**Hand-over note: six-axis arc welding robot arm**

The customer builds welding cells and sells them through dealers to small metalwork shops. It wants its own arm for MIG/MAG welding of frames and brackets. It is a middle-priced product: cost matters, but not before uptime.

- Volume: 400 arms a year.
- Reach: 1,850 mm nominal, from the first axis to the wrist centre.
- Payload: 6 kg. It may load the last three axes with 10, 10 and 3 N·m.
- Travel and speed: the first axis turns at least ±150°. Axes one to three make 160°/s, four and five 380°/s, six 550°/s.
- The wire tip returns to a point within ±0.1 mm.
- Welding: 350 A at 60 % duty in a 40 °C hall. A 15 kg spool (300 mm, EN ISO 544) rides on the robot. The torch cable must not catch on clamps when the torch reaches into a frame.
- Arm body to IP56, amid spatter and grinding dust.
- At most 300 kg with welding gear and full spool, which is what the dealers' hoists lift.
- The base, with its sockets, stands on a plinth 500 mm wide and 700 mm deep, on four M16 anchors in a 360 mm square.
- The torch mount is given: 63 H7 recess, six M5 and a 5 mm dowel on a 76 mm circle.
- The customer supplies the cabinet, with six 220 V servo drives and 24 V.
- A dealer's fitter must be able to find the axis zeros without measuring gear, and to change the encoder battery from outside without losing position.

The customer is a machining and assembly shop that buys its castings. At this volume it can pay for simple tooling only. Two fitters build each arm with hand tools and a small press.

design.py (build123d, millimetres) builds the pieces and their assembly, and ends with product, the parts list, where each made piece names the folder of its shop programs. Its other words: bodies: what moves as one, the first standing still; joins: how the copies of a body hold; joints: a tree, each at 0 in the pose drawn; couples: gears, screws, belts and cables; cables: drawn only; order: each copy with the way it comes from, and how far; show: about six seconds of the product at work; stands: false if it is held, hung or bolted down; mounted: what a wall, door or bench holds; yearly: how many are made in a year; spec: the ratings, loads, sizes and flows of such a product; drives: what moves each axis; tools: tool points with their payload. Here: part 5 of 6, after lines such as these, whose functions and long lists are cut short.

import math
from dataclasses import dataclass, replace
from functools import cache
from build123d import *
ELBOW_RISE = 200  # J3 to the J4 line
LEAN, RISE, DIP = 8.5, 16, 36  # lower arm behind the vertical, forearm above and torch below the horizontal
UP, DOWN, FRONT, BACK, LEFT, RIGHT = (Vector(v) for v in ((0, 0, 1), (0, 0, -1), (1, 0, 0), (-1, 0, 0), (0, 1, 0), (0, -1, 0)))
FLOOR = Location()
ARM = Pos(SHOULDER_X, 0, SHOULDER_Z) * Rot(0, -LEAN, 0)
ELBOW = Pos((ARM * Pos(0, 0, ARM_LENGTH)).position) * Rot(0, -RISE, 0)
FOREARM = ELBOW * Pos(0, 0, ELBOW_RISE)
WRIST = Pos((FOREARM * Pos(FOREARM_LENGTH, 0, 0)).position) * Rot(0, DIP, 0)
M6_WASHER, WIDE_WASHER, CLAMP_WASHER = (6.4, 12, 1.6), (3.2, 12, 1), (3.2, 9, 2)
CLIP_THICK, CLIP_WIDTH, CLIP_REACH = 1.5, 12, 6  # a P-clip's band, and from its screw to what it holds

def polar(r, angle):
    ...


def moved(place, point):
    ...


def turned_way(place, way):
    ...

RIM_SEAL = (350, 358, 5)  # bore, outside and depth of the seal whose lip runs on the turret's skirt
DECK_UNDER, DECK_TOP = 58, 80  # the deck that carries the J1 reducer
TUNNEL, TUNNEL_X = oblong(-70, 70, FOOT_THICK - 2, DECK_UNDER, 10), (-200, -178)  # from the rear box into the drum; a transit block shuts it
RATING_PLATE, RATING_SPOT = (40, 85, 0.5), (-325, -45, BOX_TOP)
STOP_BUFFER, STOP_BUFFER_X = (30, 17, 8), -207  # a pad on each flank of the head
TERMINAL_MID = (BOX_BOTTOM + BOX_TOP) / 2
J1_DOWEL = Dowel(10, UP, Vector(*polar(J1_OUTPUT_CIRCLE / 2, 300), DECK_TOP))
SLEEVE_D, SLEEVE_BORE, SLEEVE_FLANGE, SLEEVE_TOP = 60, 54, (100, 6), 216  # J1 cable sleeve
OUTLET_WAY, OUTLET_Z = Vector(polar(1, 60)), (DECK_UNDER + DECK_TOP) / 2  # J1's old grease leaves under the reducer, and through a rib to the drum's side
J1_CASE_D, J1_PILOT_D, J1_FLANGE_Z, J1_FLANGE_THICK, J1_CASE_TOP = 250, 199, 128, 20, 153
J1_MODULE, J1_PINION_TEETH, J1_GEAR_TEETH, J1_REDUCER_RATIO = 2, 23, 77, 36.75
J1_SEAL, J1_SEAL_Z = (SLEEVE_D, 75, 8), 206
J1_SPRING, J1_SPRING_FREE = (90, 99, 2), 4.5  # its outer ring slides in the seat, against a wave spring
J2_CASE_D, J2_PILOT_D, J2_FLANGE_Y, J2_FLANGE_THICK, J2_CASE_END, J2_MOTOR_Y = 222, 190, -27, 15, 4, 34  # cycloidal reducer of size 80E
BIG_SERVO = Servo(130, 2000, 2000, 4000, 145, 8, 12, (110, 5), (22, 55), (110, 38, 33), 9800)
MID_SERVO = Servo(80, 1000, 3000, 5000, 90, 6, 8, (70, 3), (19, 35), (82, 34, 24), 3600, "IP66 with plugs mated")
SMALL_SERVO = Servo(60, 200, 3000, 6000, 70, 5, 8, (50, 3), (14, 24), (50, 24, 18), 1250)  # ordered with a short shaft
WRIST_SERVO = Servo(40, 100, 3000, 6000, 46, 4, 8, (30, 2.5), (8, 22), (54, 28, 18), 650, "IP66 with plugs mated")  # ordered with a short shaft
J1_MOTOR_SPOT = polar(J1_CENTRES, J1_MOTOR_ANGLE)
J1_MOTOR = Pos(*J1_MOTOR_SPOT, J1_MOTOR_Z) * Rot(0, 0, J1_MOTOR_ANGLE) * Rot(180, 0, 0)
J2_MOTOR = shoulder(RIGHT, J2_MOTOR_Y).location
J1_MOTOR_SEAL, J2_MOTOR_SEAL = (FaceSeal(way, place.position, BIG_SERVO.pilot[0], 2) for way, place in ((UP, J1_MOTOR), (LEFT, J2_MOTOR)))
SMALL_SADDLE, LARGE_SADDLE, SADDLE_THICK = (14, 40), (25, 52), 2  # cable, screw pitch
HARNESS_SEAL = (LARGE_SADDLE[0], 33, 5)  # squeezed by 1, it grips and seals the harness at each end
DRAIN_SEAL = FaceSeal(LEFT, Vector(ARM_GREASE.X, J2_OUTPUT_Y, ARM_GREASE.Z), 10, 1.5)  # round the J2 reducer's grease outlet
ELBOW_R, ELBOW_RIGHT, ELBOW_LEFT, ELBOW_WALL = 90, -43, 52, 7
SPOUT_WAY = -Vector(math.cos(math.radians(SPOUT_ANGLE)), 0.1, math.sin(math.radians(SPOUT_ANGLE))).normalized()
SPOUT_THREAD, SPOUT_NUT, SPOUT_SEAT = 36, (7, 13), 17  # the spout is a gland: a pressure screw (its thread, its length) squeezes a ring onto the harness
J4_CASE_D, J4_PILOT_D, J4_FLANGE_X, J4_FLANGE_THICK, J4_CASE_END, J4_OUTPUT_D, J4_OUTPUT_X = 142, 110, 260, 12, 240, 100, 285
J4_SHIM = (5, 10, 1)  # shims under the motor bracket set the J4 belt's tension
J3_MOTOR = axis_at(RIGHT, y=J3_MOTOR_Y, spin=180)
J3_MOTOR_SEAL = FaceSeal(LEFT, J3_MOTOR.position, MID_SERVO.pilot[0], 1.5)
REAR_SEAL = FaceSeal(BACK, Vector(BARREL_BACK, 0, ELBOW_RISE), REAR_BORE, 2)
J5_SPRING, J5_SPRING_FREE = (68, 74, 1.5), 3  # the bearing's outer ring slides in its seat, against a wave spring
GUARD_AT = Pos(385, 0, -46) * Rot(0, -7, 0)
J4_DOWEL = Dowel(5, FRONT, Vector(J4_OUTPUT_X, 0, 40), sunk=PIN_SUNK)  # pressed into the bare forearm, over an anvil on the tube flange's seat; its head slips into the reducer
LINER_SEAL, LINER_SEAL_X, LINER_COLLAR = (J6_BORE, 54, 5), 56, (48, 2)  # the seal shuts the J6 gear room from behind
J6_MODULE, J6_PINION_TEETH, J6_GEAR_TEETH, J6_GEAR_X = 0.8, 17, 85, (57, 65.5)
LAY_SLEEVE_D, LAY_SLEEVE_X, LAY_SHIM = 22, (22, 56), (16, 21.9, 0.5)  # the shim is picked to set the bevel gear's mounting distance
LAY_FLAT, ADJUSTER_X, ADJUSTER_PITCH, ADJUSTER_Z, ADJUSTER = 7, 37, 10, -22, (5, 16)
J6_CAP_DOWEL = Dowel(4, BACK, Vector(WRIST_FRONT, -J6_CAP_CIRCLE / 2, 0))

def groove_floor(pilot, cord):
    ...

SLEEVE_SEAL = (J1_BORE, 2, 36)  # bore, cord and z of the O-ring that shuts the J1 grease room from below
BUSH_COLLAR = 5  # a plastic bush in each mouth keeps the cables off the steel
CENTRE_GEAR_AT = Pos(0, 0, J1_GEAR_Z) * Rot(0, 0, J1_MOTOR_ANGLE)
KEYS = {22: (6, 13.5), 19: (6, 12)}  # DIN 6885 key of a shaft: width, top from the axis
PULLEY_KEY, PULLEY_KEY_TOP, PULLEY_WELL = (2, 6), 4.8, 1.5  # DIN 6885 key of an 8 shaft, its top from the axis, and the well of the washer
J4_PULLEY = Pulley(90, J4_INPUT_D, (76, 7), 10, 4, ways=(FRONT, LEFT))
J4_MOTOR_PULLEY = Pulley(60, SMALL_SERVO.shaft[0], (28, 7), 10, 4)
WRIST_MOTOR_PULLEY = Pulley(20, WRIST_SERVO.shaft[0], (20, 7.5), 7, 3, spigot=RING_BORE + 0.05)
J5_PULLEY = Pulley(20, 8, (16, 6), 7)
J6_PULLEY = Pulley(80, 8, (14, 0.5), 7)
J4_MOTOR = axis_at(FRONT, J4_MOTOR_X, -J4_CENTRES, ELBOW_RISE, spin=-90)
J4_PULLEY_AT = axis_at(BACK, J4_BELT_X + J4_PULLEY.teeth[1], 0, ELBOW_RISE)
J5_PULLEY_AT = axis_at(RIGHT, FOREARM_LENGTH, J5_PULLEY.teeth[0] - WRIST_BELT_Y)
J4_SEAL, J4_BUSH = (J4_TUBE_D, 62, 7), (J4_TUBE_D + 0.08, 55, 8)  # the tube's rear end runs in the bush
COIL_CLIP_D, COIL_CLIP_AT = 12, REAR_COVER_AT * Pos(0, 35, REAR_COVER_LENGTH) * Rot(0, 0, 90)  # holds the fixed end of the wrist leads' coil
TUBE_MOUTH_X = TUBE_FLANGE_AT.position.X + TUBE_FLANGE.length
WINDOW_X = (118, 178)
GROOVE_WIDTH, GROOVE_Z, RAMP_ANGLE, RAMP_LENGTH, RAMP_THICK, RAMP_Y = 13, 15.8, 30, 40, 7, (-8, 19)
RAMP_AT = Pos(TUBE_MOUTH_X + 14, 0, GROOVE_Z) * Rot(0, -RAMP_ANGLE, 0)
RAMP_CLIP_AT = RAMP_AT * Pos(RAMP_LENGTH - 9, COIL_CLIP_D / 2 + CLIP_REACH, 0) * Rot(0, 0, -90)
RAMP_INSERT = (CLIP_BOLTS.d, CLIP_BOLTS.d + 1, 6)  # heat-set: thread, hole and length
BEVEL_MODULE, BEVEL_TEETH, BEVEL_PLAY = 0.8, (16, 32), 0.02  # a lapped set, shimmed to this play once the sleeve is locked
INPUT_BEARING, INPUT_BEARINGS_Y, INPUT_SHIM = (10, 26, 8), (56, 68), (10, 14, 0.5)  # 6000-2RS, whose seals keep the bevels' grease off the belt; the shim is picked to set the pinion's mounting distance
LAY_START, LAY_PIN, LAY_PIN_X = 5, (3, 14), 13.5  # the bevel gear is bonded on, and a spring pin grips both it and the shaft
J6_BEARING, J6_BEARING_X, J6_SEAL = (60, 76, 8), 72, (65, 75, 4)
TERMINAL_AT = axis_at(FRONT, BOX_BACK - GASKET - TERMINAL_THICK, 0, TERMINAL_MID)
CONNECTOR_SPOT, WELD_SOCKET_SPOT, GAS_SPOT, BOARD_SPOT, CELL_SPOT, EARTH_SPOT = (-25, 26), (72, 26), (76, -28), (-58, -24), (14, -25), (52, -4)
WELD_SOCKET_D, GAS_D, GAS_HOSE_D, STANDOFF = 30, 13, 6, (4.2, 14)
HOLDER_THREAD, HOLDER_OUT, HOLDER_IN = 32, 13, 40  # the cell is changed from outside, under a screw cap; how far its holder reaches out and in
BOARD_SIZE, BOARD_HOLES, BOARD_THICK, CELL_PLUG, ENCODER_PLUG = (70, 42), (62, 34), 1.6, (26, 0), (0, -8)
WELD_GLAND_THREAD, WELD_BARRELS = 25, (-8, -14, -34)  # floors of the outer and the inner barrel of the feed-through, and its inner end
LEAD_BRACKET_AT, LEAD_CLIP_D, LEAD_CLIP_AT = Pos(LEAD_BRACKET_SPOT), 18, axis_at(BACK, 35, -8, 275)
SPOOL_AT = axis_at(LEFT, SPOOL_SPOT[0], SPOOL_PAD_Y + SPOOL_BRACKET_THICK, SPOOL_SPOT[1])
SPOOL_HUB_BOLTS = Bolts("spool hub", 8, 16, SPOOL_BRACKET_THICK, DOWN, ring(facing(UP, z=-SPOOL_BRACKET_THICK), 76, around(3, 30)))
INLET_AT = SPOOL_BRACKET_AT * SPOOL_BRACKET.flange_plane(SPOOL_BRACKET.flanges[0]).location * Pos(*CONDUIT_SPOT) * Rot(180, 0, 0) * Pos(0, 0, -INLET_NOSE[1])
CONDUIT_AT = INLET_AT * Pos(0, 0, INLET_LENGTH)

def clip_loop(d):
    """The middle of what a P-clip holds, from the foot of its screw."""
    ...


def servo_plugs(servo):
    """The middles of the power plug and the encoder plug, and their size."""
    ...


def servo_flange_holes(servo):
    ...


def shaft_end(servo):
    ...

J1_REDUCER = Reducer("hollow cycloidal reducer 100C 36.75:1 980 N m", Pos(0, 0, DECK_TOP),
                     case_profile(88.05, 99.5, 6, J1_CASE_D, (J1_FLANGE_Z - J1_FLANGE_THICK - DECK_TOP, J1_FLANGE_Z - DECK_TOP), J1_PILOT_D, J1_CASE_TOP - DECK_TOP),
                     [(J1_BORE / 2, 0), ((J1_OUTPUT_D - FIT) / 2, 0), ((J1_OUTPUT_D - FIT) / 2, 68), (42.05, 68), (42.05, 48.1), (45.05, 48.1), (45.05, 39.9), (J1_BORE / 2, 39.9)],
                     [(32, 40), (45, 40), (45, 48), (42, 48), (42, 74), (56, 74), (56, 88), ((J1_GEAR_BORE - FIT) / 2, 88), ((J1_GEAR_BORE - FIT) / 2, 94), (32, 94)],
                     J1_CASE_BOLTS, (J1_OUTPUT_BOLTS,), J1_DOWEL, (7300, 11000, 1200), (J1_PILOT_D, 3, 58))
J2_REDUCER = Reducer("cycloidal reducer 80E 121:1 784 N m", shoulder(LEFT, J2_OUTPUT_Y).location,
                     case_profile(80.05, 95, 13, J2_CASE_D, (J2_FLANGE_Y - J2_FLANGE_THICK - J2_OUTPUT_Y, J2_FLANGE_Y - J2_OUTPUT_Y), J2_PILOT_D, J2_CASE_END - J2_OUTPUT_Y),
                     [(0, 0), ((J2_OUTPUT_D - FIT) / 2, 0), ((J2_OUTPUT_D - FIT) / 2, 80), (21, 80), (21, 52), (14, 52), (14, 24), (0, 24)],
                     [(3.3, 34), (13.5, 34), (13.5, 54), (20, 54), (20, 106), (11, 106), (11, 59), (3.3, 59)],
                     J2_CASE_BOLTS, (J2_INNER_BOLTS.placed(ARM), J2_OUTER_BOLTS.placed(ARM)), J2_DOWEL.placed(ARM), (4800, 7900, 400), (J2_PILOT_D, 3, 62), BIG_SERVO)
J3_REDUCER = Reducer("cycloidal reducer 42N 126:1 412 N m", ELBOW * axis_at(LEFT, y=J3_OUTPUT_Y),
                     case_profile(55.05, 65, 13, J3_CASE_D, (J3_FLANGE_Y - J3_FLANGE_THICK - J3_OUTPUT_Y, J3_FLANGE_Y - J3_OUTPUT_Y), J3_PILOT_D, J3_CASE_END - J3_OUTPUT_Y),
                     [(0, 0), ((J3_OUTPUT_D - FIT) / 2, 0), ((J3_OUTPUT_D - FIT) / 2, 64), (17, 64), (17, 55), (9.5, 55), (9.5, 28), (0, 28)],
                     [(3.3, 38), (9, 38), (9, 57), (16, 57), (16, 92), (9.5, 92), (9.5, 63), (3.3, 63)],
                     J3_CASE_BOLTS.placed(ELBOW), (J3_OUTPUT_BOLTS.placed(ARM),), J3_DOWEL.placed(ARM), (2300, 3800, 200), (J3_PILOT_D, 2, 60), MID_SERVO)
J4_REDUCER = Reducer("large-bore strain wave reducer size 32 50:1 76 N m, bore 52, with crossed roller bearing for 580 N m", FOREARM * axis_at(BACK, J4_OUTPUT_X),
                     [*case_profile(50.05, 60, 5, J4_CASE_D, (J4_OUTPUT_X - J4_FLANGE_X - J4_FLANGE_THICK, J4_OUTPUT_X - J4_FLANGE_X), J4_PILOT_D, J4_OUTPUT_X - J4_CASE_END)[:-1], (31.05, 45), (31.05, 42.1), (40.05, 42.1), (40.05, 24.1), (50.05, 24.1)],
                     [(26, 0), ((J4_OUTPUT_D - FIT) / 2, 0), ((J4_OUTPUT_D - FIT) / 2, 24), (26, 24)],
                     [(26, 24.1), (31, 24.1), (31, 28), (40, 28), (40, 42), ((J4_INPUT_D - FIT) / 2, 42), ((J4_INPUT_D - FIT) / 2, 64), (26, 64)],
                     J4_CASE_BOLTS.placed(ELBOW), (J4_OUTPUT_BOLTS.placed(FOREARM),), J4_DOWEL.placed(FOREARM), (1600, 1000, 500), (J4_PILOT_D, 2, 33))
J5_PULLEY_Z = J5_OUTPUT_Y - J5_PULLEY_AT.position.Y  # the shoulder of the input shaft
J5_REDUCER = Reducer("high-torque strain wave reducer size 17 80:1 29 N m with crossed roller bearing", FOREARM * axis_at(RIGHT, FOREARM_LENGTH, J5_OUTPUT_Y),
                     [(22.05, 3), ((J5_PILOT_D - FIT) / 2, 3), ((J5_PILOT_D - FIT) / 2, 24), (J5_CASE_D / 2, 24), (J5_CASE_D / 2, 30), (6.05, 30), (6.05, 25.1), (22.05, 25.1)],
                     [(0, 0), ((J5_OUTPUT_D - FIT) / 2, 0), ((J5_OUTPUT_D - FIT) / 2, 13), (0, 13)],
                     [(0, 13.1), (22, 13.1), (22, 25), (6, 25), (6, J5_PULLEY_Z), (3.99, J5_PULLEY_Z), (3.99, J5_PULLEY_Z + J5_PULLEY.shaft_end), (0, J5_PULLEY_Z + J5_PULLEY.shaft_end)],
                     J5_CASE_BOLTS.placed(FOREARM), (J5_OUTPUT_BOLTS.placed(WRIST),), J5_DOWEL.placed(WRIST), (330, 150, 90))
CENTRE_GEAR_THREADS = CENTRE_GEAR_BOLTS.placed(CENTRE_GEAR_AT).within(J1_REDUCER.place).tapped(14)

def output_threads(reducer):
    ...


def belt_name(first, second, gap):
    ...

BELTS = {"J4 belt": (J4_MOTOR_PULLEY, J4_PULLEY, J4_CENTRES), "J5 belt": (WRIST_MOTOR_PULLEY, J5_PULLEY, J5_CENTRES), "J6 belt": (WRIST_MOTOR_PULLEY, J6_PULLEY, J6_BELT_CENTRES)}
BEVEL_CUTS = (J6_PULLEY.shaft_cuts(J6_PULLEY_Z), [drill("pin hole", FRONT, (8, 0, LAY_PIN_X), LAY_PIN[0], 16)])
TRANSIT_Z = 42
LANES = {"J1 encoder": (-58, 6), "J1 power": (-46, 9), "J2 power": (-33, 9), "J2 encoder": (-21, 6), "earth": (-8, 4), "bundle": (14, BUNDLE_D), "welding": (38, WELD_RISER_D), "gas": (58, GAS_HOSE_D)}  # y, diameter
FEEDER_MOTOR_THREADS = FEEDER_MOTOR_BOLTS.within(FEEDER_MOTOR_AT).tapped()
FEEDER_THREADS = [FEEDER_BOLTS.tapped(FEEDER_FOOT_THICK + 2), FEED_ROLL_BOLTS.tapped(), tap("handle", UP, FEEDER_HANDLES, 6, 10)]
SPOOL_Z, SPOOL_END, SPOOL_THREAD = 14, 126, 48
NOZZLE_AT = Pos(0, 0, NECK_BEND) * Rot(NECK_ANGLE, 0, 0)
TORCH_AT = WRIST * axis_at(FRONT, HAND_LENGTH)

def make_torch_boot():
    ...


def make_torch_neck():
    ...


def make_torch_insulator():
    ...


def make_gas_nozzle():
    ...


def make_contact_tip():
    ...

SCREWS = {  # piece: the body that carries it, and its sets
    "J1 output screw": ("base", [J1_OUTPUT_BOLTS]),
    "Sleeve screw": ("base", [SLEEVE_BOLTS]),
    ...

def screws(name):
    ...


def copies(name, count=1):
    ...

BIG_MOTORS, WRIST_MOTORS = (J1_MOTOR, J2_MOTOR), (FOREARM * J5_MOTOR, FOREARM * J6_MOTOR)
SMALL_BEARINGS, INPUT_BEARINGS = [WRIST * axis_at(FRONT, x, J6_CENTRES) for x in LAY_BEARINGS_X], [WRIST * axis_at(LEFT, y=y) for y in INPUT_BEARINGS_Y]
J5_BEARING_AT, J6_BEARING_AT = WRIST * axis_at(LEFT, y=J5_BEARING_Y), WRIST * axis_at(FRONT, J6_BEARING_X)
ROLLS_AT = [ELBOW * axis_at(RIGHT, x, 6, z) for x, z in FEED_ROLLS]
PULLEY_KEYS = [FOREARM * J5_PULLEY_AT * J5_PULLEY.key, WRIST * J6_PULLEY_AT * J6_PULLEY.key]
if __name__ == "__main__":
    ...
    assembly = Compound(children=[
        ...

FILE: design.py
        TORCH_AT * make_torch_boot(),  # Torch boot-1
        TORCH_AT * make_torch_neck(),  # Torch neck-1
        TORCH_AT * NOZZLE_AT * make_torch_insulator(),  # Torch insulator-1
        TORCH_AT * NOZZLE_AT * make_gas_nozzle(),  # Gas nozzle-1
        TORCH_AT * NOZZLE_AT * make_contact_tip(),  # Contact tip-1
        *screws("J1 output screw"),  # J1 output screw
        *screws("Sleeve screw"),  # Sleeve screw
        *screws("Base earth screw"),  # Base earth screw
        *screws("Base tray screw"),  # Base tray screw
        *screws("Terminal plate screw"),  # Terminal plate screw
        *screws("Connector screw"),  # Connector screw
        *screws("Earth screw"),  # Earth screw
        *screws("Board screw"),  # Board screw
        *screws("Centre gear screw"),  # Centre gear screw
        *screws("J1 case screw"),  # J1 case screw
        *screws("J1 motor screw"),  # J1 motor screw
        *screws("J2 case screw"),  # J2 case screw
        *screws("J2 motor screw"),  # J2 motor screw
        *screws("J2 input gear screw"),  # J2 input gear screw
        *screws("Gland plate screw"),  # Gland plate screw
        *screws("Harness gland screw"),  # Harness gland screw
        *screws("Turret earth screw"),  # Turret earth screw
        *screws("Zero mark screw"),  # Zero mark screw
        *screws("Lead bracket screw"),  # Lead bracket screw
        *screws("Lead clip screw"),  # Lead clip screw
        *screws("Conduit insulator screw"),  # Conduit insulator screw
        *screws("J1 cover screw"),  # J1 cover screw
        *screws("J2 cover screw"),  # J2 cover screw
        *screws("Spool bracket screw"),  # Spool bracket screw
        *screws("Spool hub screw"),  # Spool hub screw
        *screws("J2 inner screw"),  # J2 inner screw
        *screws("J2 outer screw"),  # J2 outer screw
        *screws("J3 output screw"),  # J3 output screw
        *screws("Harness plate screw"),  # Harness plate screw
        *screws("Harness saddle screw"),  # Harness saddle screw
        *screws("Cable saddle screw"),  # Cable saddle screw
        *screws("J3 case screw"),  # J3 case screw
        *screws("J3 motor screw"),  # J3 motor screw
        *screws("J3 input gear screw"),  # J3 input gear screw
        *screws("Hand hole screw"),  # Hand hole screw
        *screws("J4 case screw"),  # J4 case screw
        *screws("J4 motor screw"),  # J4 motor screw
        *screws("J4 bracket screw"),  # J4 bracket screw
        *screws("Rear cover screw"),  # Rear cover screw
        *screws("Coil clip screw"),  # Coil clip screw
        *screws("Cable cover screw"),  # Cable cover screw
        *screws("Feeder bracket screw"),  # Feeder bracket screw
        *screws("Feeder screw"),  # Feeder screw
        *screws("Insulator screw"),  # Insulator screw
        *screws("Feeder motor screw"),  # Feeder motor screw
        *screws("Feed roll screw"),  # Feed roll screw
        *screws("J4 output screw"),  # J4 output screw
        *screws("Tube liner screw"),  # Tube liner screw
        *screws("Ramp clip screw"),  # Ramp clip screw
        *screws("J5 case screw"),  # J5 case screw
        *screws("J5 motor screw"),  # J5 motor screw
        *screws("J6 motor screw"),  # J6 motor screw
        *screws("J5 tension screw"),  # J5 tension screw
        *screws("J6 tension screw"),  # J6 tension screw
        *screws("Left guard screw"),  # Left guard screw
        *screws("Right guard screw"),  # Right guard screw
        *screws("Left cover screw"),  # Left cover screw
        *screws("Right cover screw"),  # Right cover screw
        *screws("J5 output screw"),  # J5 output screw
        *screws("Trunnion screw"),  # Trunnion screw
        *screws("Lay sleeve screw"),  # Lay sleeve screw
        *screws("J5 pulley screw"),  # J5 pulley screw
        *screws("J6 pulley screw"),  # J6 pulley screw
        *screws("J6 cap screw"),  # J6 cap screw
        *screws("J6 gear screw"),  # J6 gear screw
        *screws("Torch screw"),  # Torch screw
    ])


# ================================================================ product
def made(name, material, finish, **more):
    return {name: {"folder": name.lower().replace(" ", "_").replace("-", "_"), "material": material, "finish": finish, **more}}


def bought(name, what, finish=None, material=None, grams=None, threads=(), **more):
    listed = {"bought": what, "finish": finish, "material": material, "grams": grams, "threads": list(threads), **more}
    return {name: {k: v for k, v in listed.items() if v}}


def thread(d, pitch, z0, z1, male=True):
    return [{"male": male, "d": d, "pitch": pitch, "from": [0, 0, z0], "to": [0, 0, z1]}]


def servo_pieces(name, servo):
    holes = servo_flange_holes(servo)
    return (bought(f"{name} stator", servo.name, "black paint", "steel", round(0.56 * servo.grams), holes.threads() if holes.kind == "tap" else ())
            | bought(f"{name} rotor", servo.name, "steel", "steel", round(0.22 * servo.grams), shaft_end(servo).threads() if servo.shaft[0] in KEYS else ())
            | bought(f"{name} brake", servo.name, "black paint", "steel", round(0.18 * servo.grams)) | bought(f"{name} encoder", servo.name, "black plastic", "aluminium", round(0.04 * servo.grams)))


def reducer_pieces(axis, reducer, input_name, input_threads=()):
    pieces = (bought(f"{axis} reducer case", reducer.name, "steel" if axis in ("J1", "J4") else WHITE, "steel", reducer.grams[0])
              | bought(f"{axis} reducer output", reducer.name, "steel", "steel", reducer.grams[1], [t for cut in output_threads(reducer) for t in cut.threads()])
              | bought(f"{axis} {input_name}", reducer.name, "steel", "steel", reducer.grams[2], input_threads))
    if reducer.seal:
        pieces |= bought(f"{axis} O-ring", f"ORING {groove_floor(*reducer.seal[:2]):g}x{reducer.seal[1]}", "black rubber", "rubber NBR")
    return pieces


def union(*tables):
    return {k: v for table in tables for k, v in table.items()}


WHITE, BLACK, ZINC = "#f2f2f0 paint", "#1c1c1e paint", "zinc steel"
IRON, CAST_ALU, ALU, SHEET, STEEL, GEAR_STEEL = "ductile iron", "aluminium A356", "aluminium 6061-T6", "mild steel S235", "steel C45", "case-hardening steel 16MnCr5"
STRONG_SHEET, TUBE_ALU, ACETAL, NYLON = "structural steel S355", "aluminium 6063-T6", "acetal (POM)", "PA12"
CELL, CELL_HOLDER = "primary cell ER26500 3.6 V 8.5 Ah", "panel-mount holder for one C cell, IP67, with screw cap, lead and plug"
FEEDER, TORCH, HUB, SPOOL = "four-roll wire feeder with 24 V 80 W gear motor and gas valve, 2 to 20 m/min", "air-cooled MIG torch 350 A with collision switch", "friction spool hub 50 mm", "spool D300 with 15 kg of 1.2 mm welding wire"
J1_RING, J5_RING, J6_RING = "thin ball bearing 6816 80 x 100 x 10", "thin ball bearing 6712-2RS 60 x 75 x 7", "crossed roller bearing RA6008 60 x 76 x 8"
PIECES = union(
    *(made(n, IRON, WHITE) for n in ("Base", "Turret", "Lower arm")),
    *(made(n, CAST_ALU, WHITE) for n in ("Elbow", "Cable cover", "Forearm", "Right cover", "Left cover", "Wrist housing")),
    *(made(n, "PC", "#151516 plastic") for n in ("J1 dust cover", "J2 dust cover")),
    *(made(n, GEAR_STEEL, "steel") for n in ("Centre gear", "J1 pinion", "J6 gear", "Lay shaft")),
    *(made(n, STEEL, "blackened steel") for n in ("Cable sleeve", "Tube flange", "Guard bush", "Trunnion", "Input spacer", "Eccentric sleeve", "Clamp ring", "Tool flange")),
    *(made(n, ALU, "aluminium") for n in ("J4 pulley", "J4 motor pulley", "Wrist motor pulley", "J5 pulley", "J6 pulley", "Pulley ring", "Harness gland")),
    *(made(n, ALU, WHITE) for n in ("Hub cap", "Rear cover", "J6 cap")),
    made("Guide tube", TUBE_ALU, "aluminium"), made("Tube liner", NYLON, "black plastic"),
    *(made(n, SHEET, BLACK) for n in ("Terminal plate", "Gland plate", "Harness plate", "Spool bracket", "Motor guard")), made("Feeder bracket", STRONG_SHEET, BLACK), made("Hand hole cover", SHEET, WHITE),
    *(made(n, SHEET, ZINC) for n in ("Base tray", "Zero mark", "Lead bracket", "J4 motor bracket", "Tension plate")),
    *(made(n, "rubber NBR", "black rubber") for n in ("Terminal gasket", "Cover gasket", "Cable box gasket")), made("Hood gasket", "foam", "black rubber"),
    made("Feeder insulator", "phenolic laminate", "#2a2623 plastic"), *(made(n, ACETAL, "black plastic") for n in ("Wrist liner", "Sleeve bush")), made("Conduit insulator", ACETAL, "#e6e6e2 plastic"),
    made("Battery board", "FR4", "green plastic"),
    servo_pieces("Big servo", BIG_SERVO), servo_pieces("J3 servo", MID_SERVO), servo_pieces("J4 servo", SMALL_SERVO), servo_pieces("Wrist servo", WRIST_SERVO),

    reducer_pieces("J1", J1_REDUCER, "reducer input", CENTRE_GEAR_THREADS.threads()), reducer_pieces("J2", J2_REDUCER, "input gear"), reducer_pieces("J3", J3_REDUCER, "input gear"),
    reducer_pieces("J4", J4_REDUCER, "wave generator"), reducer_pieces("J5", J5_REDUCER, "wave generator", J5_PULLEY.shaft_cuts(J5_PULLEY_Z)[1].threads()),
    *(bought(n, belt_name(*belt), "black rubber", "rubber", 15) for n, belt in BELTS.items()),
    bought("Bevel pinion", f"steel bevel pinion shaft module {BEVEL_MODULE} {BEVEL_TEETH[0]} teeth, hardened, of a lapped set", "steel", "steel", 19, BEVEL_CUTS[0][1].threads()),
    bought("Bevel gear", f"steel bevel gear module {BEVEL_MODULE} {BEVEL_TEETH[1]} teeth, hardened, of a lapped set", "steel", "steel", 22),
    *(bought(f"Small bearing {r} ring", "BEARING 698") | bought(f"Gear bearing {r} ring", J1_RING, "steel", "steel", 75) for r in ("inner", "outer")),
    *(bought(f"Input bearing {r} ring", "ball bearing 6000-2RS {} x {} x {}".format(*INPUT_BEARING), "steel", "steel", grams) for r, grams in (("inner", 6), ("outer", 13))),
    *(bought(f"J5 bearing {r} ring", J5_RING, "steel", "steel", 30) | bought(f"J6 bearing {r} ring", J6_RING, "steel", "steel", 45) for r in ("inner", "outer")),
    *(bought(n, "rotary shaft lip seal {} x {} x {} NBR".format(*size), "black rubber", "rubber NBR", 15) for n, size in (("Sleeve seal", J1_SEAL), ("Guide tube seal", J4_SEAL), ("J6 seal", J6_SEAL), ("Liner seal", LINER_SEAL))),
    *(bought(f"{n} O-ring", f"ORING {seal.bore:g}x{seal.cord:g}", "black rubber", "rubber NBR") for n, seal in (("Big servo", J1_MOTOR_SEAL), ("J3 servo", J3_MOTOR_SEAL), ("Rear cover", REAR_SEAL), ("Drain", DRAIN_SEAL))),
    bought("Sleeve O-ring", f"ORING {groove_floor(*SLEEVE_SEAL[:2]):g}x{SLEEVE_SEAL[1]}", "black rubber", "rubber NBR"),
    bought("Harness seal", "gland sealing ring {} x {} x {} NBR".format(*HARNESS_SEAL), "black rubber", "rubber NBR", 2),
    bought("Spout screw", f"cable gland pressure screw M{SPOUT_THREAD}x1.5", "nickel", "brass", 38, thread(SPOUT_THREAD, 1.5, 0, SPOUT_NUT[0])),
    *(bought(n, "shim ring {:.0f} x {:.0f} x {}".format(*size), "steel", "steel") for n, size in (("J4 shim", J4_SHIM), ("Pinion shim", INPUT_SHIM), ("Lay shim", LAY_SHIM))),
    bought("J1 wave spring", "wave spring washer {} x {}, fitted {} high".format(*J1_SPRING) + f", free {J1_SPRING_FREE}, 300 N", "steel", "spring steel", 10),
    bought("J5 wave spring", "wave spring washer {} x {}, fitted {} high".format(*J5_SPRING) + f", free {J5_SPRING_FREE}, 100 N", "steel", "spring steel", 3),
    bought("Wide washer", "wide steel washer {} x {} x {}".format(*WIDE_WASHER), ZINC, "steel", 0.8), bought("Pulley key", "parallel key DIN 6885 A {0} x {0} x {1}".format(*PULLEY_KEY), "steel", "steel", 0.2),
    bought("Clamp washer", "hardened steel washer {} x {} x {}".format(*CLAMP_WASHER), "blackened steel", "steel", 0.9), bought("Cap dowel", J6_CAP_DOWEL.name, "steel", "steel", 0.6),
    bought("Ramp insert", f"INSERT M{RAMP_INSERT[0]}x{RAMP_INSERT[2]}"),
    bought("Guide tube bush", "dry plain bearing bush {:.0f} x {} x {}".format(*J4_BUSH), "grey plastic", "PA6", 5),
    bought("Rim seal", "axial lip seal {} x {} NBR".format(*RIM_SEAL), "black rubber", "rubber NBR", 20),
    bought("Cable transit", "split multi-cable transit block 140 x 38 with compression wedge, IP66", "black rubber", "rubber EPDM", 130),
    bought("Rating plate", "self-adhesive aluminium rating plate {} x {}".format(*RATING_PLATE), "aluminium", "aluminium", 5),
    *(bought(n, f"rubber-lined P-clip DIN 3016 {d} mm", ZINC, "steel", 6) for n, d in (("Lead clip", LEAD_CLIP_D), ("Coil clip", COIL_CLIP_D), ("Ramp clip", COIL_CLIP_D))),
    bought("End cap", "sealing end cap 40 x 4 NBR", "black rubber", "rubber NBR", 6),
    bought("Stop buffer", "polyurethane buffer pad {} x {} x {}".format(*STOP_BUFFER), "black plastic", "polyurethane", 5),
    bought("Outlet plug", "taper screw plug DIN 906 M14x1.5", ZINC, "steel", 9, thread(14, 1.5, 0, -10)),
    bought("Grease plug", "screw plug DIN 908 M10x1", ZINC, "steel", 8, thread(10, 1, 0, -8)),
    bought("Lead gland", "brass cable gland M12x1.5", "nickel", "brass", 14, thread(12, 1.5, 0, -9)),
    bought("Welding cable gland", "insulated welding feed-through M25x1.5 400 A, for 50 and 95 mm2", "nickel", "brass", 90, thread(WELD_GLAND_THREAD, 1.5, 0, -12)),
    bought("Conduit fitting", "wire conduit bulkhead fitting M20x1.5", "nickel", "brass", 40, thread(20, 1.5, 0, -10)),
    bought("Gland nut", "lock nut M25x1.5", "nickel", "brass", 9, thread(WELD_GLAND_THREAD, 1.5, 0, 4, False)),
    *(bought(n, f"two-hole pipe clip DIN 1597 {size[0]} mm", ZINC, "steel") for n, size in (("Harness saddle", LARGE_SADDLE), ("Cable saddle", SMALL_SADDLE))),
    bought("Base connector", "heavy-duty keyed connector size 24B, 36 contacts 16 A 500 V and 48 signal contacts", "grey paint", "aluminium", 420),
    bought("Welding socket", "insulated welding panel socket 70-95 500 A", "black plastic", "brass", 160, thread(WELD_SOCKET_D, 1.5, 0, 16)),
    bought("Welding socket nut", "lock nut M30x1.5", "black plastic", "PA6", 5, thread(WELD_SOCKET_D, 1.5, 0, 6, False)),
    bought("Gas coupling", f"bulkhead gas coupling {GAS_HOSE_D} mm", "brass", "brass", 35, thread(GAS_D, 1, 0, 16)),
    bought("Gas coupling nut", "lock nut M13x1", "brass", "brass", 5, thread(GAS_D, 1, 0, 5, False)),
    bought("Encoder cell", CELL, "nickel", "steel", 54), bought("Cell sleeve", CELL, "#6b3fa0 plastic", "PVC", 1),
    bought("Cell holder", CELL_HOLDER, "black plastic", "PA6", 25, thread(HOLDER_THREAD, 1.5, 0, 14) + thread(HOLDER_THREAD, 1.5, -HOLDER_OUT, -3)),
    bought("Cell cap", "screw cap M32x1.5 with contact and seal", "black plastic", "PA6", 8, thread(HOLDER_THREAD, 1.5, -4, -HOLDER_OUT, False)),
    bought("Cell holder nut", "lock nut M32x1.5", "black plastic", "PA6", 4, thread(HOLDER_THREAD, 1.5, 0, 5, False)),
    bought("Large output dowel", J1_DOWEL.name, "steel", "steel", 10), bought("Small output dowel", J4_DOWEL.name, "steel", "steel", 1.2),
    bought("Bevel pin", "slotted spring pin ISO 8752 {} x {}".format(*LAY_PIN), "steel", "spring steel", 0.5),
    bought("Standoff", f"STANDOFF M3x{STANDOFF[1]}"), bought("Earth washer", "ISO7089 M6"), bought("Feeder washer", "ISO7089 M6"), bought("Tool dowel", "ISO2338 5x10"),
    *(bought(n, f"ISO4026 M{size}") for n, size in (("Pinion set screw", "6x6"), ("J4 set screw", "4x6"), ("Pulley set screw", "3x6"), ("Adjuster screw", "{}x{}".format(*ADJUSTER)))),
    bought("Feeder body", FEEDER, "aluminium", "aluminium", 1900, [t for cut in FEEDER_THREADS for t in cut.threads()]), bought("Feeder motor", FEEDER, "#55595e paint", "steel", 2300, FEEDER_MOTOR_THREADS.threads()),
    bought("Feed roll", "geared feed roll 33 x 19 for 1.2 mm wire", "chrome", "steel", 90), bought("Feeder handle", "spring pressure handle M6", "chrome", "steel", 60, thread(6, 1, 0, -8)),
    bought("Spool spindle", HUB, "black plastic", "steel", 900, SPOOL_HUB_BOLTS.tapped(10).threads()), bought("Spool hub", HUB, "black plastic", "PA6", 250, thread(SPOOL_THREAD, 3, SPOOL_END, SPOOL_END - 11)),
    bought("Spool nut", f"spool nut M{SPOOL_THREAD}x3", "black plastic", "PA6", 25, thread(SPOOL_THREAD, 3, 0, 10, False)),
    bought("Spool", SPOOL, "clear", "PS", 750), bought("Welding wire", SPOOL, "blackened steel", "steel", 15000),
    bought("Torch mount", TORCH, "black paint", "aluminium", 900), bought("Torch boot", TORCH, "black plastic", "aluminium", 450), bought("Torch neck", TORCH, "black plastic", "copper", 260),
    bought("Torch insulator", TORCH, "#f0941e plastic", "bakelite", 15), bought("Gas nozzle", TORCH, "chrome", "copper", 55), bought("Contact tip", TORCH, "copper", "copper", 45),
    *(bought(n, f"ISO4762 M{sets[0].d}x{sets[0].length}" + " with nylon patch" * (n in ("J1 cover screw", "J2 cover screw")),
             "blackened steel" if n in ("Torch screw", "Feed roll screw", "Turret earth screw") else ZINC) for n, (_, sets) in SCREWS.items()),
)


def one(*names):
    return [n if n[-1].isdigit() and n[-2] == "-" else f"{n}-1" for n in names]


def motor(name, k=1, rotor=False):
    return [f"{name} {part}-{k}" for part in ("stator", "brake", "encoder", "rotor")[:3 + rotor]]


def bearing(name, k=1):
    return [f"{name} bearing {r} ring-{k}" for r in ("inner", "outer")]


TORCH_PIECES = one("Torch mount", "Torch boot", "Torch neck", "Torch insulator", "Gas nozzle", "Contact tip")
BODIES = {
    "base": one("Base", "J1 reducer output"),
    "turret": one("Turret", "J1 reducer case", "J1 O-ring", "Sleeve seal", "J2 reducer case", "J2 O-ring", "Zero mark", "Gland plate", "Harness gland", "Harness seal", "Welding cable gland", "J1 dust cover", "J2 dust cover",
                  "Spool bracket", "Conduit insulator", "Conduit fitting", "Spool spindle", "Gland nut", "Gear bearing outer ring", "J1 wave spring", "Lead bracket", "Lead clip", "Hood gasket", "Earth washer-3")
              + copies("Grease plug", 2) + copies("Big servo O-ring", 2) + motor("Big servo") + motor("Big servo", 2),
    "J1 input": one("J1 reducer input", "Centre gear", "Gear bearing inner ring"),
    "J1 rotor": one("Big servo rotor", "J1 pinion", "Pinion set screw"),
    "J2 rotor": one("Big servo rotor-2", "J2 input gear"),
    "spool": one("Spool hub", "Spool", "Welding wire", "Spool nut"),
    "lower arm": one("Lower arm", "J2 reducer output", "J3 reducer output", "Hub cap", "Grease plug-3", "Grease plug-6", "Drain O-ring", "Large output dowel-2", "Large output dowel-3")
                 + copies("Harness plate", 2) + copies("Harness saddle", 4) + copies("Cable saddle", 2),
    "elbow": one("Elbow", "J3 reducer case", "J3 O-ring", "J4 reducer case", "J4 O-ring", "J4 motor bracket", "J4 belt", "Rear cover", "Guide tube seal", "Cable cover", "Feeder bracket", "Feeder insulator")
             + motor("J3 servo") + motor("J4 servo") + copies("Lead gland", 4) + one("Feeder body", "Feeder motor") + copies("Feeder handle", 2) + copies("Feeder washer", 4)
             + copies("J4 shim", 2) + one("Grease plug-4", "Grease plug-5", "J3 servo O-ring", "Rear cover O-ring", "Cable box gasket", "Harness seal-2", "Spout screw", "Guide tube bush", "Coil clip")
             + one("Outlet plug-2", "Hand hole cover"),
    **{f"feed roll {k}": [name] for k, name in enumerate(copies("Feed roll", 4), 1)},
    "J3 rotor": one("J3 servo rotor", "J3 input gear"),
    "J4 rotor": one("J4 servo rotor", "J4 motor pulley", "J4 set screw-1"),
    "J4 input": one("J4 wave generator", "J4 pulley", "J4 set screw-2", "J4 set screw-3"),
    "forearm": one("Forearm", "J4 reducer output", "Guide tube", "Motor guard", "J5 reducer case", "J5 belt", "J6 belt", "Right cover", "Left cover", "J5 bearing outer ring")
               + motor("Wrist servo") + motor("Wrist servo", 2) + copies("Tension plate", 2) + copies("Cover gasket", 2) + copies("Guard bush", 4) + one("Tube flange", "Tube liner", "Ramp insert", "Ramp clip", "Small output dowel", "J5 wave spring"),
    "J5 rotor": one("Wrist servo rotor-1", "Wrist motor pulley-1", "Pulley ring-1", "Pulley set screw-1"),
    "J6 rotor": one("Wrist servo rotor-2", "Wrist motor pulley-2", "Pulley ring-2", "Pulley set screw-2"),
    "J5 input": one("J5 wave generator", "J5 pulley", "Pulley key-1", "Wide washer-1"),
    "wrist": one("Wrist housing", "J5 reducer output", "End cap", "Trunnion", "J5 bearing inner ring", "Eccentric sleeve", "Lay shim", "J6 cap", "Clamp ring", "J6 seal", "Liner seal", "J6 bearing outer ring")
             + one("Small output dowel-2", "Cap dowel") + copies("Clamp washer", 2) + copies("Adjuster screw", 2) + copies("Small bearing outer ring", 2) + copies("Input bearing outer ring", 2),
    "J6 input": one("Bevel pinion", "Pinion shim", "Input spacer", "J6 pulley", "Pulley key-2", "Wide washer-2") + copies("Input bearing inner ring", 2),
    "lay shaft": one("Lay shaft", "Bevel gear", "Bevel pin") + copies("Small bearing inner ring", 2),
    "flange": one("Tool flange", "J6 gear", "J6 bearing inner ring", "Tool dowel", "Wrist liner") + TORCH_PIECES,
}
for screw_name, (body_name, _) in SCREWS.items():
    BODIES[body_name] += copies(screw_name)


def hinge(name, carrier, place, way=UP, moves=None, limits=None, drawn=0, **more):
    return {"name": name, "type": "hinge", "on": carrier, "moves": moves or name, "at": place.position, "axis": turned_way(place, way), **({"range": [v - drawn for v in limits]} if limits else {}), **more}


JOINTS = [
    hinge("J1", "base", Pos(0, 0, J1_FLANGE_Z), UP, "turret", (-168, 168)),
    hinge("J2", "turret", ARM * Pos(0, J2_FLANGE_Y, 0), RIGHT, "lower arm", (-50, 170), 90 + LEAN),  # its zero is the arm lying level
    hinge("J3", "lower arm", ELBOW * Pos(0, ELBOW_RIGHT, 0), RIGHT, "elbow", (-78, 150), RISE - LEAN),
    hinge("J4", "elbow", FOREARM * Pos(J4_FLANGE_X + J4_FLANGE_THICK, 0, 0), FRONT, "forearm", (-190, 190)),
    hinge("J5", "forearm", WRIST, RIGHT, "wrist", (-110, 130), -RISE - DIP),
    hinge("J6", "wrist", J6_BEARING_AT, UP, "flange", (-190, 190)),  # until the torch cable's life test is done, the controller holds the sum of J4 and J6 within 180 either way
    hinge("J1 input", "turret", CENTRE_GEAR_AT), hinge("J1 rotor", "turret", J1_MOTOR, DOWN), hinge("J2 rotor", "turret", J2_MOTOR), hinge("J3 rotor", "elbow", ELBOW * J3_MOTOR),
    hinge("J4 input", "elbow", ELBOW * J4_PULLEY_AT, DOWN), hinge("J4 rotor", "elbow", ELBOW * J4_MOTOR),
    hinge("J5 input", "forearm", FOREARM * J5_PULLEY_AT), hinge("J5 rotor", "forearm", WRIST_MOTORS[0]),
    hinge("lay shaft", "wrist", SMALL_BEARINGS[0]), hinge("J6 input", "wrist", INPUT_BEARINGS[0]), hinge("J6 rotor", "forearm", WRIST_MOTORS[1]),
    hinge("spool", "turret", SPOOL_AT, holds_by=one("Spool spindle", "Spool hub")),
    *(hinge(f"feed roll {k}", "elbow", place, DOWN if k < 3 else UP) for k, place in enumerate(ROLLS_AT, 1)),
]
J2_RATIO, J3_RATIO, J4_RATIO, J5_RATIO = 121, 126, 50, 80
COUPLES = [
    {"follows": "J1 input", "drive": "J1", "ratio": J1_REDUCER_RATIO, "between": one("J1 reducer input", "J1 reducer output"), "unit": True},
    {"follows": "J1 rotor", "drive": "J1 input", "ratio": -J1_GEAR_TEETH / J1_PINION_TEETH, "between": one("J1 pinion", "Centre gear")},
    {"follows": "J2 rotor", "drive": "J2", "ratio": J2_RATIO, "between": one("J2 input gear", "J2 reducer output"), "unit": True},
    {"follows": "J3 rotor", "drive": "J3", "ratio": -J3_RATIO, "between": one("J3 input gear", "J3 reducer output"), "unit": True},
    {"follows": "J4 input", "drive": "J4", "ratio": -J4_RATIO, "between": one("J4 wave generator", "J4 reducer output"), "unit": True},
    {"follows": "J4 rotor", "drive": "J4 input", "between": one("J4 motor pulley", "J4 pulley"), "belt": "J4 belt-1"},
    {"follows": "J5 input", "drive": "J5", "ratio": -J5_RATIO, "between": one("J5 wave generator", "J5 reducer output"), "unit": True},
    {"follows": "J5 rotor", "drive": "J5 input", "between": one("Wrist motor pulley-1", "J5 pulley"), "belt": "J5 belt-1"},
    {"follows": "lay shaft", "drive": "J6", "ratio": -J6_GEAR_TEETH / J6_PINION_TEETH, "between": one("Lay shaft", "J6 gear")},
    {"follows": "J6 input", "drive": "lay shaft", "ratio": -BEVEL_TEETH[1] / BEVEL_TEETH[0], "between": one("Bevel pinion", "Bevel gear")},
    {"follows": "J6 rotor", "drive": "J6 input", "between": one("Wrist motor pulley-2", "J6 pulley"), "belt": "J6 belt-1"},  # J5 also turns this belt; the controller takes that out
]


def drive(joint, name, k, servo, ratio, efficiency, bears, speed, **more):
    """The motor's rated torque through the gearing, and three times that at peak; the drive holds both to what the gearing bears."""
    rated, peak = (round(min(times * servo.torque * ratio * efficiency, limit)) for times, limit in zip((1, 3), bears))
    return {"joint": joint, "by": [f"{name} stator-{k}", f"{name} rotor-{k}"], "rated": rated, "peak": peak, "speed": speed, "brake": True, **more}


DRIVES = [
    drive("J1", "Big servo", 1, BIG_SERVO, J1_REDUCER_RATIO * J1_GEAR_TEETH / J1_PINION_TEETH, 0.75, (980, 2450), 180),
    drive("J2", "Big servo", 2, BIG_SERVO, J2_RATIO, 0.8, (784, 1960), 180),
    drive("J3", "J3 servo", 1, MID_SERVO, J3_RATIO, 0.8, (412, 1029), 205),
    drive("J4", "J4 servo", 1, SMALL_SERVO, J4_RATIO * J4_PULLEY.count / J4_MOTOR_PULLEY.count, 0.67, (76, 216), 430),
    drive("J5", "Wrist servo", 1, WRIST_SERVO, J5_RATIO * J5_PULLEY.count / WRIST_MOTOR_PULLEY.count, 0.67, (29, 56), 430),
    drive("J6", "Wrist servo", 2, WRIST_SERVO, J6_PULLEY.count / WRIST_MOTOR_PULLEY.count * BEVEL_TEETH[1] / BEVEL_TEETH[0] * J6_GEAR_TEETH / J6_PINION_TEETH, 0.8, (10, 16), 630, **{"with": "J5"}),
]
JOINS = [[*one(a, b), how] for a, b, how in [
    ("Sleeve seal", "Turret", "press"), ("Guide tube seal", "Rear cover", "press"), ("J6 seal", "J6 cap", "press"), ("Liner seal", "Wrist housing", "press"), ("End cap", "Wrist housing", "press"), ("Hub cap", "Lower arm", "press"),
    ("Guide tube", "Tube flange", "glue"), ("Ramp insert", "Tube liner", "press"), ("Guide tube bush", "Rear cover", "press"), ("Tool dowel", "Tool flange", "press"), ("Wrist liner", "Tool flange", "press"),
    ("Rim seal", "Base", "press"), ("Cable transit", "Base", "press"), ("Rating plate", "Base", "glue"), ("Hood gasket", "Turret", "glue"), *((f"Stop buffer-{k}", "Base", "glue") for k in (1, 2)), *((f"Sleeve bush-{k}", "Cable sleeve", "press") for k in (1, 2)),
    *((f"Large output dowel-{k}", f"J{k} reducer output", "press") for k in (1, 2, 3)), ("Small output dowel-1", "Forearm", "press"), ("Small output dowel-2", "Wrist housing", "press"),
    *((f"Standoff-{k}", "Terminal plate", "press") for k in range(1, 5)), *((f"Pulley ring-{k}", f"Wrist motor pulley-{k}", "press") for k in (1, 2)),
    *((f"{name} ring-{k}", seat_name, "press") for name, seat_name in (("Small bearing inner", "Lay shaft"), ("Small bearing outer", "Eccentric sleeve"), ("Input bearing outer", "Trunnion")) for k in (1, 2)),
    ("J6 gear", "Tool flange", "press"), ("Cap dowel", "Wrist housing", "press"), ("Bevel gear", "Lay shaft", "glue"), ("Bevel pin", "Lay shaft", "press"), ("Gear bearing inner ring", "Centre gear", "press"), ("J5 bearing inner ring", "Trunnion", "press")]]


# ---- order of assembly
def put(names, place=None, way=UP, travel=0, **more):
    names = names if isinstance(names, list) else [names] if names[0] == "@" else one(names)
    return {"put": names, **({"from": turned_way(place, way), "travel": travel} if place else {}), **more}


def drive_in(name, well=6):
    bolts = SCREWS[name][1][0]
    return {"put": copies(name), "from": bolts.way, "travel": bolts.length + bolts.d + well}


def group(name, *steps):
    return {"group": name, "steps": list(steps)}


def unit(axis, input_name=None):
    return one(f"{axis} reducer case", f"{axis} reducer output", *([f"{axis} {input_name}"] if input_name else []))


def wrist_drive(axis, k):
    place = WRIST_MOTORS[k - 1]
    return [group(f"{axis} motor", put(motor("Wrist servo", k, True)), put(f"Tension plate-{k}", place, UP, 30), drive_in(f"{axis} motor screw"),
                  put(f"Wrist motor pulley-{k}", place, UP, 25), put(f"Pulley ring-{k}", place, UP, 8), put(f"Pulley set screw-{k}", place, FRONT, 12)),
            put(f"@{axis} motor", place, UP, 140), drive_in(f"{axis} tension screw"), put(f"{axis} belt", in_place="wound")]


# O-rings are stretched into their grooves ("opened"), and the endless belts are laid over their pulleys ("wound")
# Housings are warmed to take their bearings.
ORDER = [
    put("Base"), put("Earth washer-2", FLOOR, DOWN, 20), drive_in("Base earth screw"), put("Stop buffer-1", FLOOR, LEFT, 30), put("Stop buffer-2", FLOOR, RIGHT, 30),
    put(one("Rating plate", "Rim seal"), FLOOR, UP, 20), put("Drain O-ring-2", FLOOR, UP, 130), put("Outlet plug", FLOOR, OUTLET_WAY, 30), put("Cable transit", path=[BACK * 40, UP * 40, BACK * 160]),
    group("J1 reducer", put(unit("J1", "reducer input")), put("J1 O-ring", in_place="opened"), put("Large output dowel-1", FLOOR, DOWN, 20),
          put("Centre gear", FLOOR, UP, 20), drive_in("Centre gear screw"), put(bearing("Gear"), FLOOR, UP, 20)),
    group("turret", put("Turret"), put("J1 wave spring", FLOOR, DOWN, 90), put("@J1 reducer", FLOOR, DOWN, 90), drive_in("J1 case screw")),
    put("@turret", FLOOR, UP, 140), drive_in("J1 output screw"),
    group("cable sleeve", put("Cable sleeve"), put("Sleeve O-ring", in_place="opened"), put("Sleeve bush-1", FLOOR, DOWN, 35)), put("@cable sleeve", FLOOR, DOWN, 220), drive_in("Sleeve screw"), put("Sleeve seal", FLOOR, UP, 200),
    put("Sleeve bush-2", FLOOR, UP, 200), put("Grease plug-1", FLOOR, UP, 30), put("Big servo O-ring-1", FLOOR, UP, 20),
    group("J1 motor", put(motor("Big servo", 1, True)), put("J1 pinion", J1_MOTOR, UP, 50), put("Pinion set screw", J1_MOTOR, FRONT, 15)),
    put("@J1 motor", path=[UP * 62, Vector(J1_MOTOR_SPOT) * -0.25, UP * 200]), drive_in("J1 motor screw"),
    group("lead bracket", put("Lead bracket"), put("Lead clip", FLOOR, BACK, 20), drive_in("Lead clip screw")), put("@lead bracket", FLOOR, UP, 190), drive_in("Lead bracket screw"),
    group("J2 reducer", put(unit("J2")), put("J2 O-ring", in_place="opened"), put("Large output dowel-2", FLOOR, RIGHT, 20)), put("@J2 reducer", FLOOR, RIGHT, 80), drive_in("J2 case screw"), put(one("Grease plug-2", "Big servo O-ring-2"), FLOOR, LEFT, 40),
    group("J2 motor", put(motor("Big servo", 2, True)), put("J2 input gear", FLOOR, RIGHT, 60), drive_in("J2 input gear screw")),
    put("@J2 motor", FLOOR, LEFT, 120), drive_in("J2 motor screw"), put("Zero mark", FLOOR, RIGHT, 20), drive_in("Zero mark screw"), put("Earth washer-3", FLOOR, LEFT, 20), drive_in("Turret earth screw"),
    group("lower arm", put("Lower arm"), put("Drain O-ring", FLOOR, LEFT, 20)), put("@lower arm", FLOOR, RIGHT, 60), drive_in("J2 inner screw"), drive_in("J2 outer screw"), put("Grease plug-3", FLOOR, RIGHT, 50),
    group("J3 reducer", put(unit("J3")), put("J3 O-ring", in_place="opened"), put("Large output dowel-3", FLOOR, RIGHT, 20)),

    group("J3 motor", put(motor("J3 servo", 1, True)), put("J3 input gear", FLOOR, RIGHT, 40), drive_in("J3 input gear screw")),
    group("J4 reducer", put(unit("J4", "wave generator")), put("J4 O-ring", in_place="opened"), put("J4 pulley", ELBOW, BACK, 30),
          put("J4 set screw-2", ELBOW * J4_PULLEY_AT, FRONT, 15), put("J4 set screw-3", ELBOW * J4_PULLEY_AT, LEFT, 15)),
    group("J4 motor", put(motor("J4 servo", 1, True)), put("J4 motor bracket", ELBOW, FRONT, 70), drive_in("J4 motor screw"), put("J4 motor pulley", ELBOW, FRONT, 30), put("J4 set screw-1", ELBOW * J4_MOTOR, FRONT, 15)),
    group("elbow", put("Elbow"), put("@J3 reducer", ELBOW, RIGHT, 130), drive_in("J3 case screw"), put(one("Grease plug-4", "Grease plug-5", "J3 servo O-ring"), ELBOW, LEFT, 50), put("@J3 motor", ELBOW, LEFT, 120), drive_in("J3 motor screw"),
          put("@J4 reducer", ELBOW, FRONT, 80), drive_in("J4 case screw"), put(copies("J4 shim", 2), ELBOW, RIGHT, 20), put("@J4 motor", ELBOW, RIGHT, 110), drive_in("J4 bracket screw"), put("J4 belt", in_place="wound"),
          put(copies("Lead gland", 2), ELBOW, LEFT, 20), put(copies("Lead gland", 4)[2:], ELBOW, BACK, 20), put("Outlet plug-2", ELBOW, DOWN, 20)),
    put("@elbow", FLOOR, LEFT, 140), drive_in("J3 output screw"), put(one("Hub cap", "Grease plug-6"), FLOOR, RIGHT, 40),
    group("forearm", put("Forearm"), put("Small output dowel-1", FOREARM, BACK, 12)), put("@forearm", FOREARM, FRONT, 40),
    group("guide tube", put("Tube flange"), put("Guide tube", FOREARM, BACK, 30)),
    put("@guide tube", path=[turned_way(FOREARM, FRONT) * 350, turned_way(FOREARM, DOWN) * 160]), drive_in("J4 output screw"),
    group("tube liner", put("Tube liner"), put("Ramp insert", FOREARM * RAMP_AT, UP, 10), put("Ramp clip", FOREARM * RAMP_AT, UP, 20), drive_in("Ramp clip screw")),
    put("@tube liner", path=[turned_way(FOREARM, FRONT) * 350, turned_way(FOREARM, DOWN) * 160]), drive_in("Tube liner screw"),
    group("rear cover", put("Rear cover"), put("Guide tube bush", ELBOW, BACK, 25), put("Guide tube seal", ELBOW, BACK, 15), put("Coil clip", ELBOW, FRONT, 15), drive_in("Coil clip screw")),
    put("Rear cover O-ring", ELBOW, BACK, 20), put("@rear cover", ELBOW, BACK, 45), drive_in("Rear cover screw"),
    put("Motor guard", FOREARM * GUARD_AT, DOWN, 90), put(copies("Guard bush", 2), FLOOR, LEFT, 40), put(copies("Guard bush", 4)[2:], FLOOR, RIGHT, 40), drive_in("Left guard screw"), drive_in("Right guard screw"),
    group("J5 reducer", put(unit("J5", "wave generator")), put("Pulley key-1", PULLEY_KEYS[0], UP, 10)),
    group("wrist housing", put("Wrist housing"), put("Small output dowel-2", FLOOR, RIGHT, 12)),
    put("@wrist housing", FOREARM, FRONT, 130), put("@J5 reducer", FLOOR, RIGHT, 55), drive_in("J5 case screw"), drive_in("J5 output screw"), put("End cap", FLOOR, LEFT, 70),
    group("lay shaft", put("Lay shaft"), put(bearing("Small", 2), WRIST, BACK, 55), put("Eccentric sleeve", WRIST, BACK, 55), put(bearing("Small", 1), WRIST, BACK, 30)),
    put("Lay shim", WRIST, FRONT, 55), put("Bevel gear", path=[turned_way(WRIST, BACK) * 6, LEFT * 60]), put("@lay shaft", WRIST, FRONT, 70),
    put(copies("Clamp washer", 2), WRIST, FRONT, 20), drive_in("Lay sleeve screw"), put("Bevel pin", FLOOR, LEFT, 55),
    group("J6 output", put("J6 cap"), put("J6 seal", WRIST, FRONT, 10), put(bearing("J6"), WRIST, BACK, 20), put("Clamp ring", WRIST, BACK, 12),
          put("Tool flange", WRIST, FRONT, 25), put("J6 gear", WRIST, BACK, 20), drive_in("J6 gear screw"), put("Tool dowel", WRIST, FRONT, 12)),
    put(one("Liner seal", "Cap dowel"), WRIST, FRONT, 25), put("@J6 output", WRIST, FRONT, 25), drive_in("J6 cap screw"), put(copies("Adjuster screw", 2), WRIST, DOWN, 45), put("Wrist liner", WRIST, FRONT, 70),
    group("trunnion", put("Trunnion"), put(bearing("J5"), FLOOR, RIGHT, 20), put(bearing("Input", 1), FLOOR, RIGHT, 20), put("Input spacer", FLOOR, LEFT, 15), put(bearing("Input", 2), FLOOR, LEFT, 15),
          put("Pinion shim", FLOOR, RIGHT, 10), put("Bevel pinion", FLOOR, RIGHT, 40), put("Pulley key-2", PULLEY_KEYS[1], UP, 10)),
    put("J5 wave spring", FLOOR, LEFT, 30), put("@trunnion", FLOOR, LEFT, 40), drive_in("Trunnion screw"),
    put("J5 pulley", FLOOR, RIGHT, 25), put("Wide washer-1", FLOOR, RIGHT, 10), drive_in("J5 pulley screw"),
    put("J6 pulley", FLOOR, LEFT, 25), put("Wide washer-2", FLOOR, LEFT, 10), drive_in("J6 pulley screw"),
    *wrist_drive("J5", 1), *wrist_drive("J6", 2),
    put("Cover gasket-1", FLOOR, RIGHT, 20), put("Right cover", FLOOR, RIGHT, 20), drive_in("Right cover screw"),
    put("Cover gasket-2", FLOOR, LEFT, 20), put("Left cover", FLOOR, LEFT, 20), drive_in("Left cover screw"),
    group("terminal plate", put("Terminal plate"), put(copies("Standoff", 4), FLOOR, BACK, 15), put("Base connector", FLOOR, BACK, 25), drive_in("Connector screw"),
          put(one("Welding socket", "Gas coupling", "Cell holder"), FLOOR, BACK, 45), put(one("Welding socket nut", "Gas coupling nut", "Cell holder nut"), FLOOR, FRONT, 40),
          put(one("Earth washer", "Battery board"), FLOOR, FRONT, 40), drive_in("Earth screw"), drive_in("Board screw")),
    put("Terminal gasket", FLOOR, BACK, 20), put("@terminal plate", FLOOR, BACK, 50), drive_in("Terminal plate screw"), put(one("Encoder cell", "Cell sleeve"), FLOOR, BACK, 60), put("Cell cap", FLOOR, BACK, 20),
    put("Base tray", FLOOR, DOWN, 20), drive_in("Base tray screw"),
    group("gland plate", put("Gland plate"), put("Harness seal", FLOOR, RIGHT, 10), put(one("Harness gland", "Welding cable gland"), FLOOR, RIGHT, 20), drive_in("Harness gland screw"), put("Gland nut-1", FLOOR, LEFT, 15)),
    put("@gland plate", FLOOR, RIGHT, 30), drive_in("Gland plate screw"),
    put(copies("Harness plate", 2), FLOOR, RIGHT, 90), drive_in("Harness plate screw"), put(copies("Harness saddle", 4) + copies("Cable saddle", 2), FLOOR, RIGHT, 90), drive_in("Harness saddle screw"), drive_in("Cable saddle screw"),
    put("Hand hole cover", FLOOR, LEFT, 20), drive_in("Hand hole screw"),
    put("Cable box gasket", FLOOR, RIGHT, 20), put("Cable cover", FLOOR, RIGHT, 30), drive_in("Cable cover screw"), put("Harness seal-2", ELBOW, SPOUT_WAY, 25), put("Spout screw", ELBOW, SPOUT_WAY, 20),
    put("Hood gasket", FLOOR, BACK, 20), put("J1 dust cover", FLOOR, (UP * 1.8 + BACK).normalized(), 110), drive_in("J1 cover screw", 90), put("J2 dust cover", FLOOR, LEFT, 180), drive_in("J2 cover screw"),
    group("feeder", put("Feeder body"), put("Feeder motor", ELBOW, LEFT, 40), drive_in("Feeder motor screw"), *(put(name, ELBOW, RIGHT, 40) for name in copies("Feed roll", 4)), drive_in("Feed roll screw"), put(copies("Feeder handle", 2), ELBOW, UP, 40),
          put("Feeder insulator", ELBOW, DOWN, 20), put(copies("Feeder washer", 4), ELBOW, DOWN, 20), drive_in("Feeder screw"), put("Feeder bracket", ELBOW, DOWN, 20), drive_in("Insulator screw")),
    put("@feeder", ELBOW, BACK, 60), drive_in("Feeder bracket screw"),
    group("spool bracket", put("Spool bracket"), put(one("Spool spindle", "Spool hub"), FLOOR, LEFT, 120), drive_in("Spool hub screw"),
          put("Conduit insulator", INLET_AT, UP, 25), drive_in("Conduit insulator screw"), put("Conduit fitting", CONDUIT_AT, UP, 20)),
    put("@spool bracket", FLOOR, LEFT, 60), drive_in("Spool bracket screw"), put(one("Spool", "Welding wire"), FLOOR, LEFT, 140), put("Spool nut", FLOOR, LEFT, 30),
    put(TORCH_PIECES, WRIST, FRONT, 30), drive_in("Torch screw"),
]


# ---- cables
def cable(d, *legs, finish="black rubber"):
    """Each leg is (body, place, points); a point (x, y, z) may be followed by its direction, or else follows its neighbours. Sharp turns get a point in their middle."""
    stops = [(body, moved(place, p[:3]), turned_way(place, Vector(p[3])) if len(p) > 3 else None) for body, place, points in legs for p in points]
    through = []
    for k, (body, spot, way) in enumerate(stops):
        before, after = spot - stops[max(k - 1, 0)][1], stops[min(k + 1, len(stops) - 1)][1] - spot
        way = (way or sum((v / v.length ** 2 for v in (before, after) if v.length), Vector())).normalized()
        if through and through[-1][0] == body and (turn := way.get_angle(last := through[-1][2])) > 55:
            run = before.length / math.cos(math.radians(turn / 4)) ** 2
            through.append([body, spot - before / 2 + (last - way) * (run / 8), (before * 6 - (last + way) * run).normalized()])
        through.append([body, spot, way])
    return {"d": d, "finish": finish, "through": through}


def plug(servo, k, way):
    """Where a lead that runs along way ends on a servo's plug."""
    spots, size = servo_plugs(servo)
    return (*(spots[k] - way * (size / 2)), way)


def riser(name, start, x, y, heading=None):
    """From the terminal plate through the transit block, round its service loop under the deck, and up the J1 sleeve to x, y. It leaves toward heading."""
    (lane, d), (first, last, level, end, foot), top = LANES[name], LOOPS[name], SLEEVE_TOP + BUSH_COLLAR
    way, bend = -math.copysign(1, lane), 3.1 * max(d, 8)
    low, shift = min(level, LOOP_EXIT_Z), lane - way * bend
    entry = -math.sqrt((first + bend) ** 2 - shift ** 2)
    begin, leave = math.degrees(math.atan2(shift, entry)), end - way * math.degrees(math.asin(bend / (last - bend)))
    sweep = (way * (leave - begin)) % 360
    angles = [0, *range(LOOP_STEP, round(sweep) - LOOP_STEP // 2, LOOP_STEP), sweep]
    dip = 2 * (level - TRANSIT_Z) / (first * math.radians(2 * LOOP_STEP))
    loop = [(*polar(first + (last - first) * min(a / LOOP_OPENS, 1), begin + way * a), TRANSIT_Z + (level - TRANSIT_Z) * min(a / LOOP_STEP / 2, 1), (*polar(1, begin + way * (a + 90)), dip * (a == LOOP_STEP))) for a in angles]
    inward = [(*polar(r, end), z, polar(-1, end)) for r, z in ((math.sqrt(last * (last - 2 * bend)), level), (foot + bend, low))]
    rise = [(*polar(foot, end), z, UP) for z in (low + bend, DECK_TOP + 10)]
    out = [(*(Vector(x, y, top + bend) + Vector(polar(bend, heading))), polar(1, heading))] if heading else []
    box = (Vector(start) + Vector(TUNNEL_X[0], lane, TRANSIT_Z)) / 2
    return [("base", FLOOR, [(*start, FRONT), (*box, tilt_between(start, box)), *((u, lane, TRANSIT_Z, FRONT) for u in (TUNNEL_X[0], entry)), *loop, *inward, *rise]), ("turret", FLOOR, [(x, y, top, UP), *out])]


def tilt_between(start, spot):
    """The direction at spot of an arc that leaves start toward the front."""
    chord = (spot - Vector(start)).normalized()
    return chord * (2 * chord.X) - FRONT


def clipped(dx, dy):
    """Where a motor lead passes the clip over the sleeve."""
    return (*(moved(LEAD_CLIP_AT, clip_loop(LEAD_CLIP_D)) + Vector(dx, dy)), UP)


def fan(y):
    return (TERMINAL_AT.position.X + 18, CONNECTOR_SPOT[0] + y, TERMINAL_MID + CONNECTOR_SPOT[1])


def on_board(spot):
    return BOARD_SPOT[0] + spot[0], BOARD_SPOT[1] + spot[1], STANDOFF[1] + BOARD_THICK


def wrist_lead(k, lane, *last):
    """From the harness along the barrel's wall to the clip, then three turns round the guide tube, in through its window, along the liner's groove and on to a wrist servo.
    J4's range winds the coil from radius 39 down to 33 and opens it to 48, clear of tube, barrel and motor."""
    x0, _, z0 = moved(COIL_CLIP_AT, clip_loop(COIL_CLIP_D))
    feed = [(122, 61, -105), (104, 62, -48), (85, 58, 15), (x0, z0 - ELBOW_RISE, 90)]
    coil = [(x0 + COIL_PITCH * a / 360, COIL_R + 3 * (a == 45), 90 + a) for a in range(45, 991, 45)]
    lying = GROOVE_Z + WRIST_LEAD_D / 2 + 0.2
    return cable(WRIST_LEAD_D, ("elbow", ELBOW, [(*SPLIT, LEFT), (146 + lane, -110, 152), (134 + lane, -58, 158), *((x + lane, polar(r, a)[0], ELBOW_RISE + polar(r, a)[1]) for x, r, a in feed + coil)]),
                 ("forearm", FOREARM, [(115 + lane, 28, 22), (129 + lane, 13.5 + lane * 0.7, 29), (151, lane + 2.5, 24.5), *((x, lane, lying, FRONT) for x in (WINDOW_X[1], TUBE_MOUTH_X))]),
                 ("forearm", FOREARM * RAMP_CLIP_AT, [(*(clip_loop(COIL_CLIP_D) + Vector(-lane, end, 0)), LEFT) for end in (-CLIP_WIDTH / 2, CLIP_WIDTH / 2)]),
                 ("forearm", FOREARM, last), ("forearm", WRIST_MOTORS[k], [plug(WRIST_SERVO, 0, BACK if k else RIGHT)]))
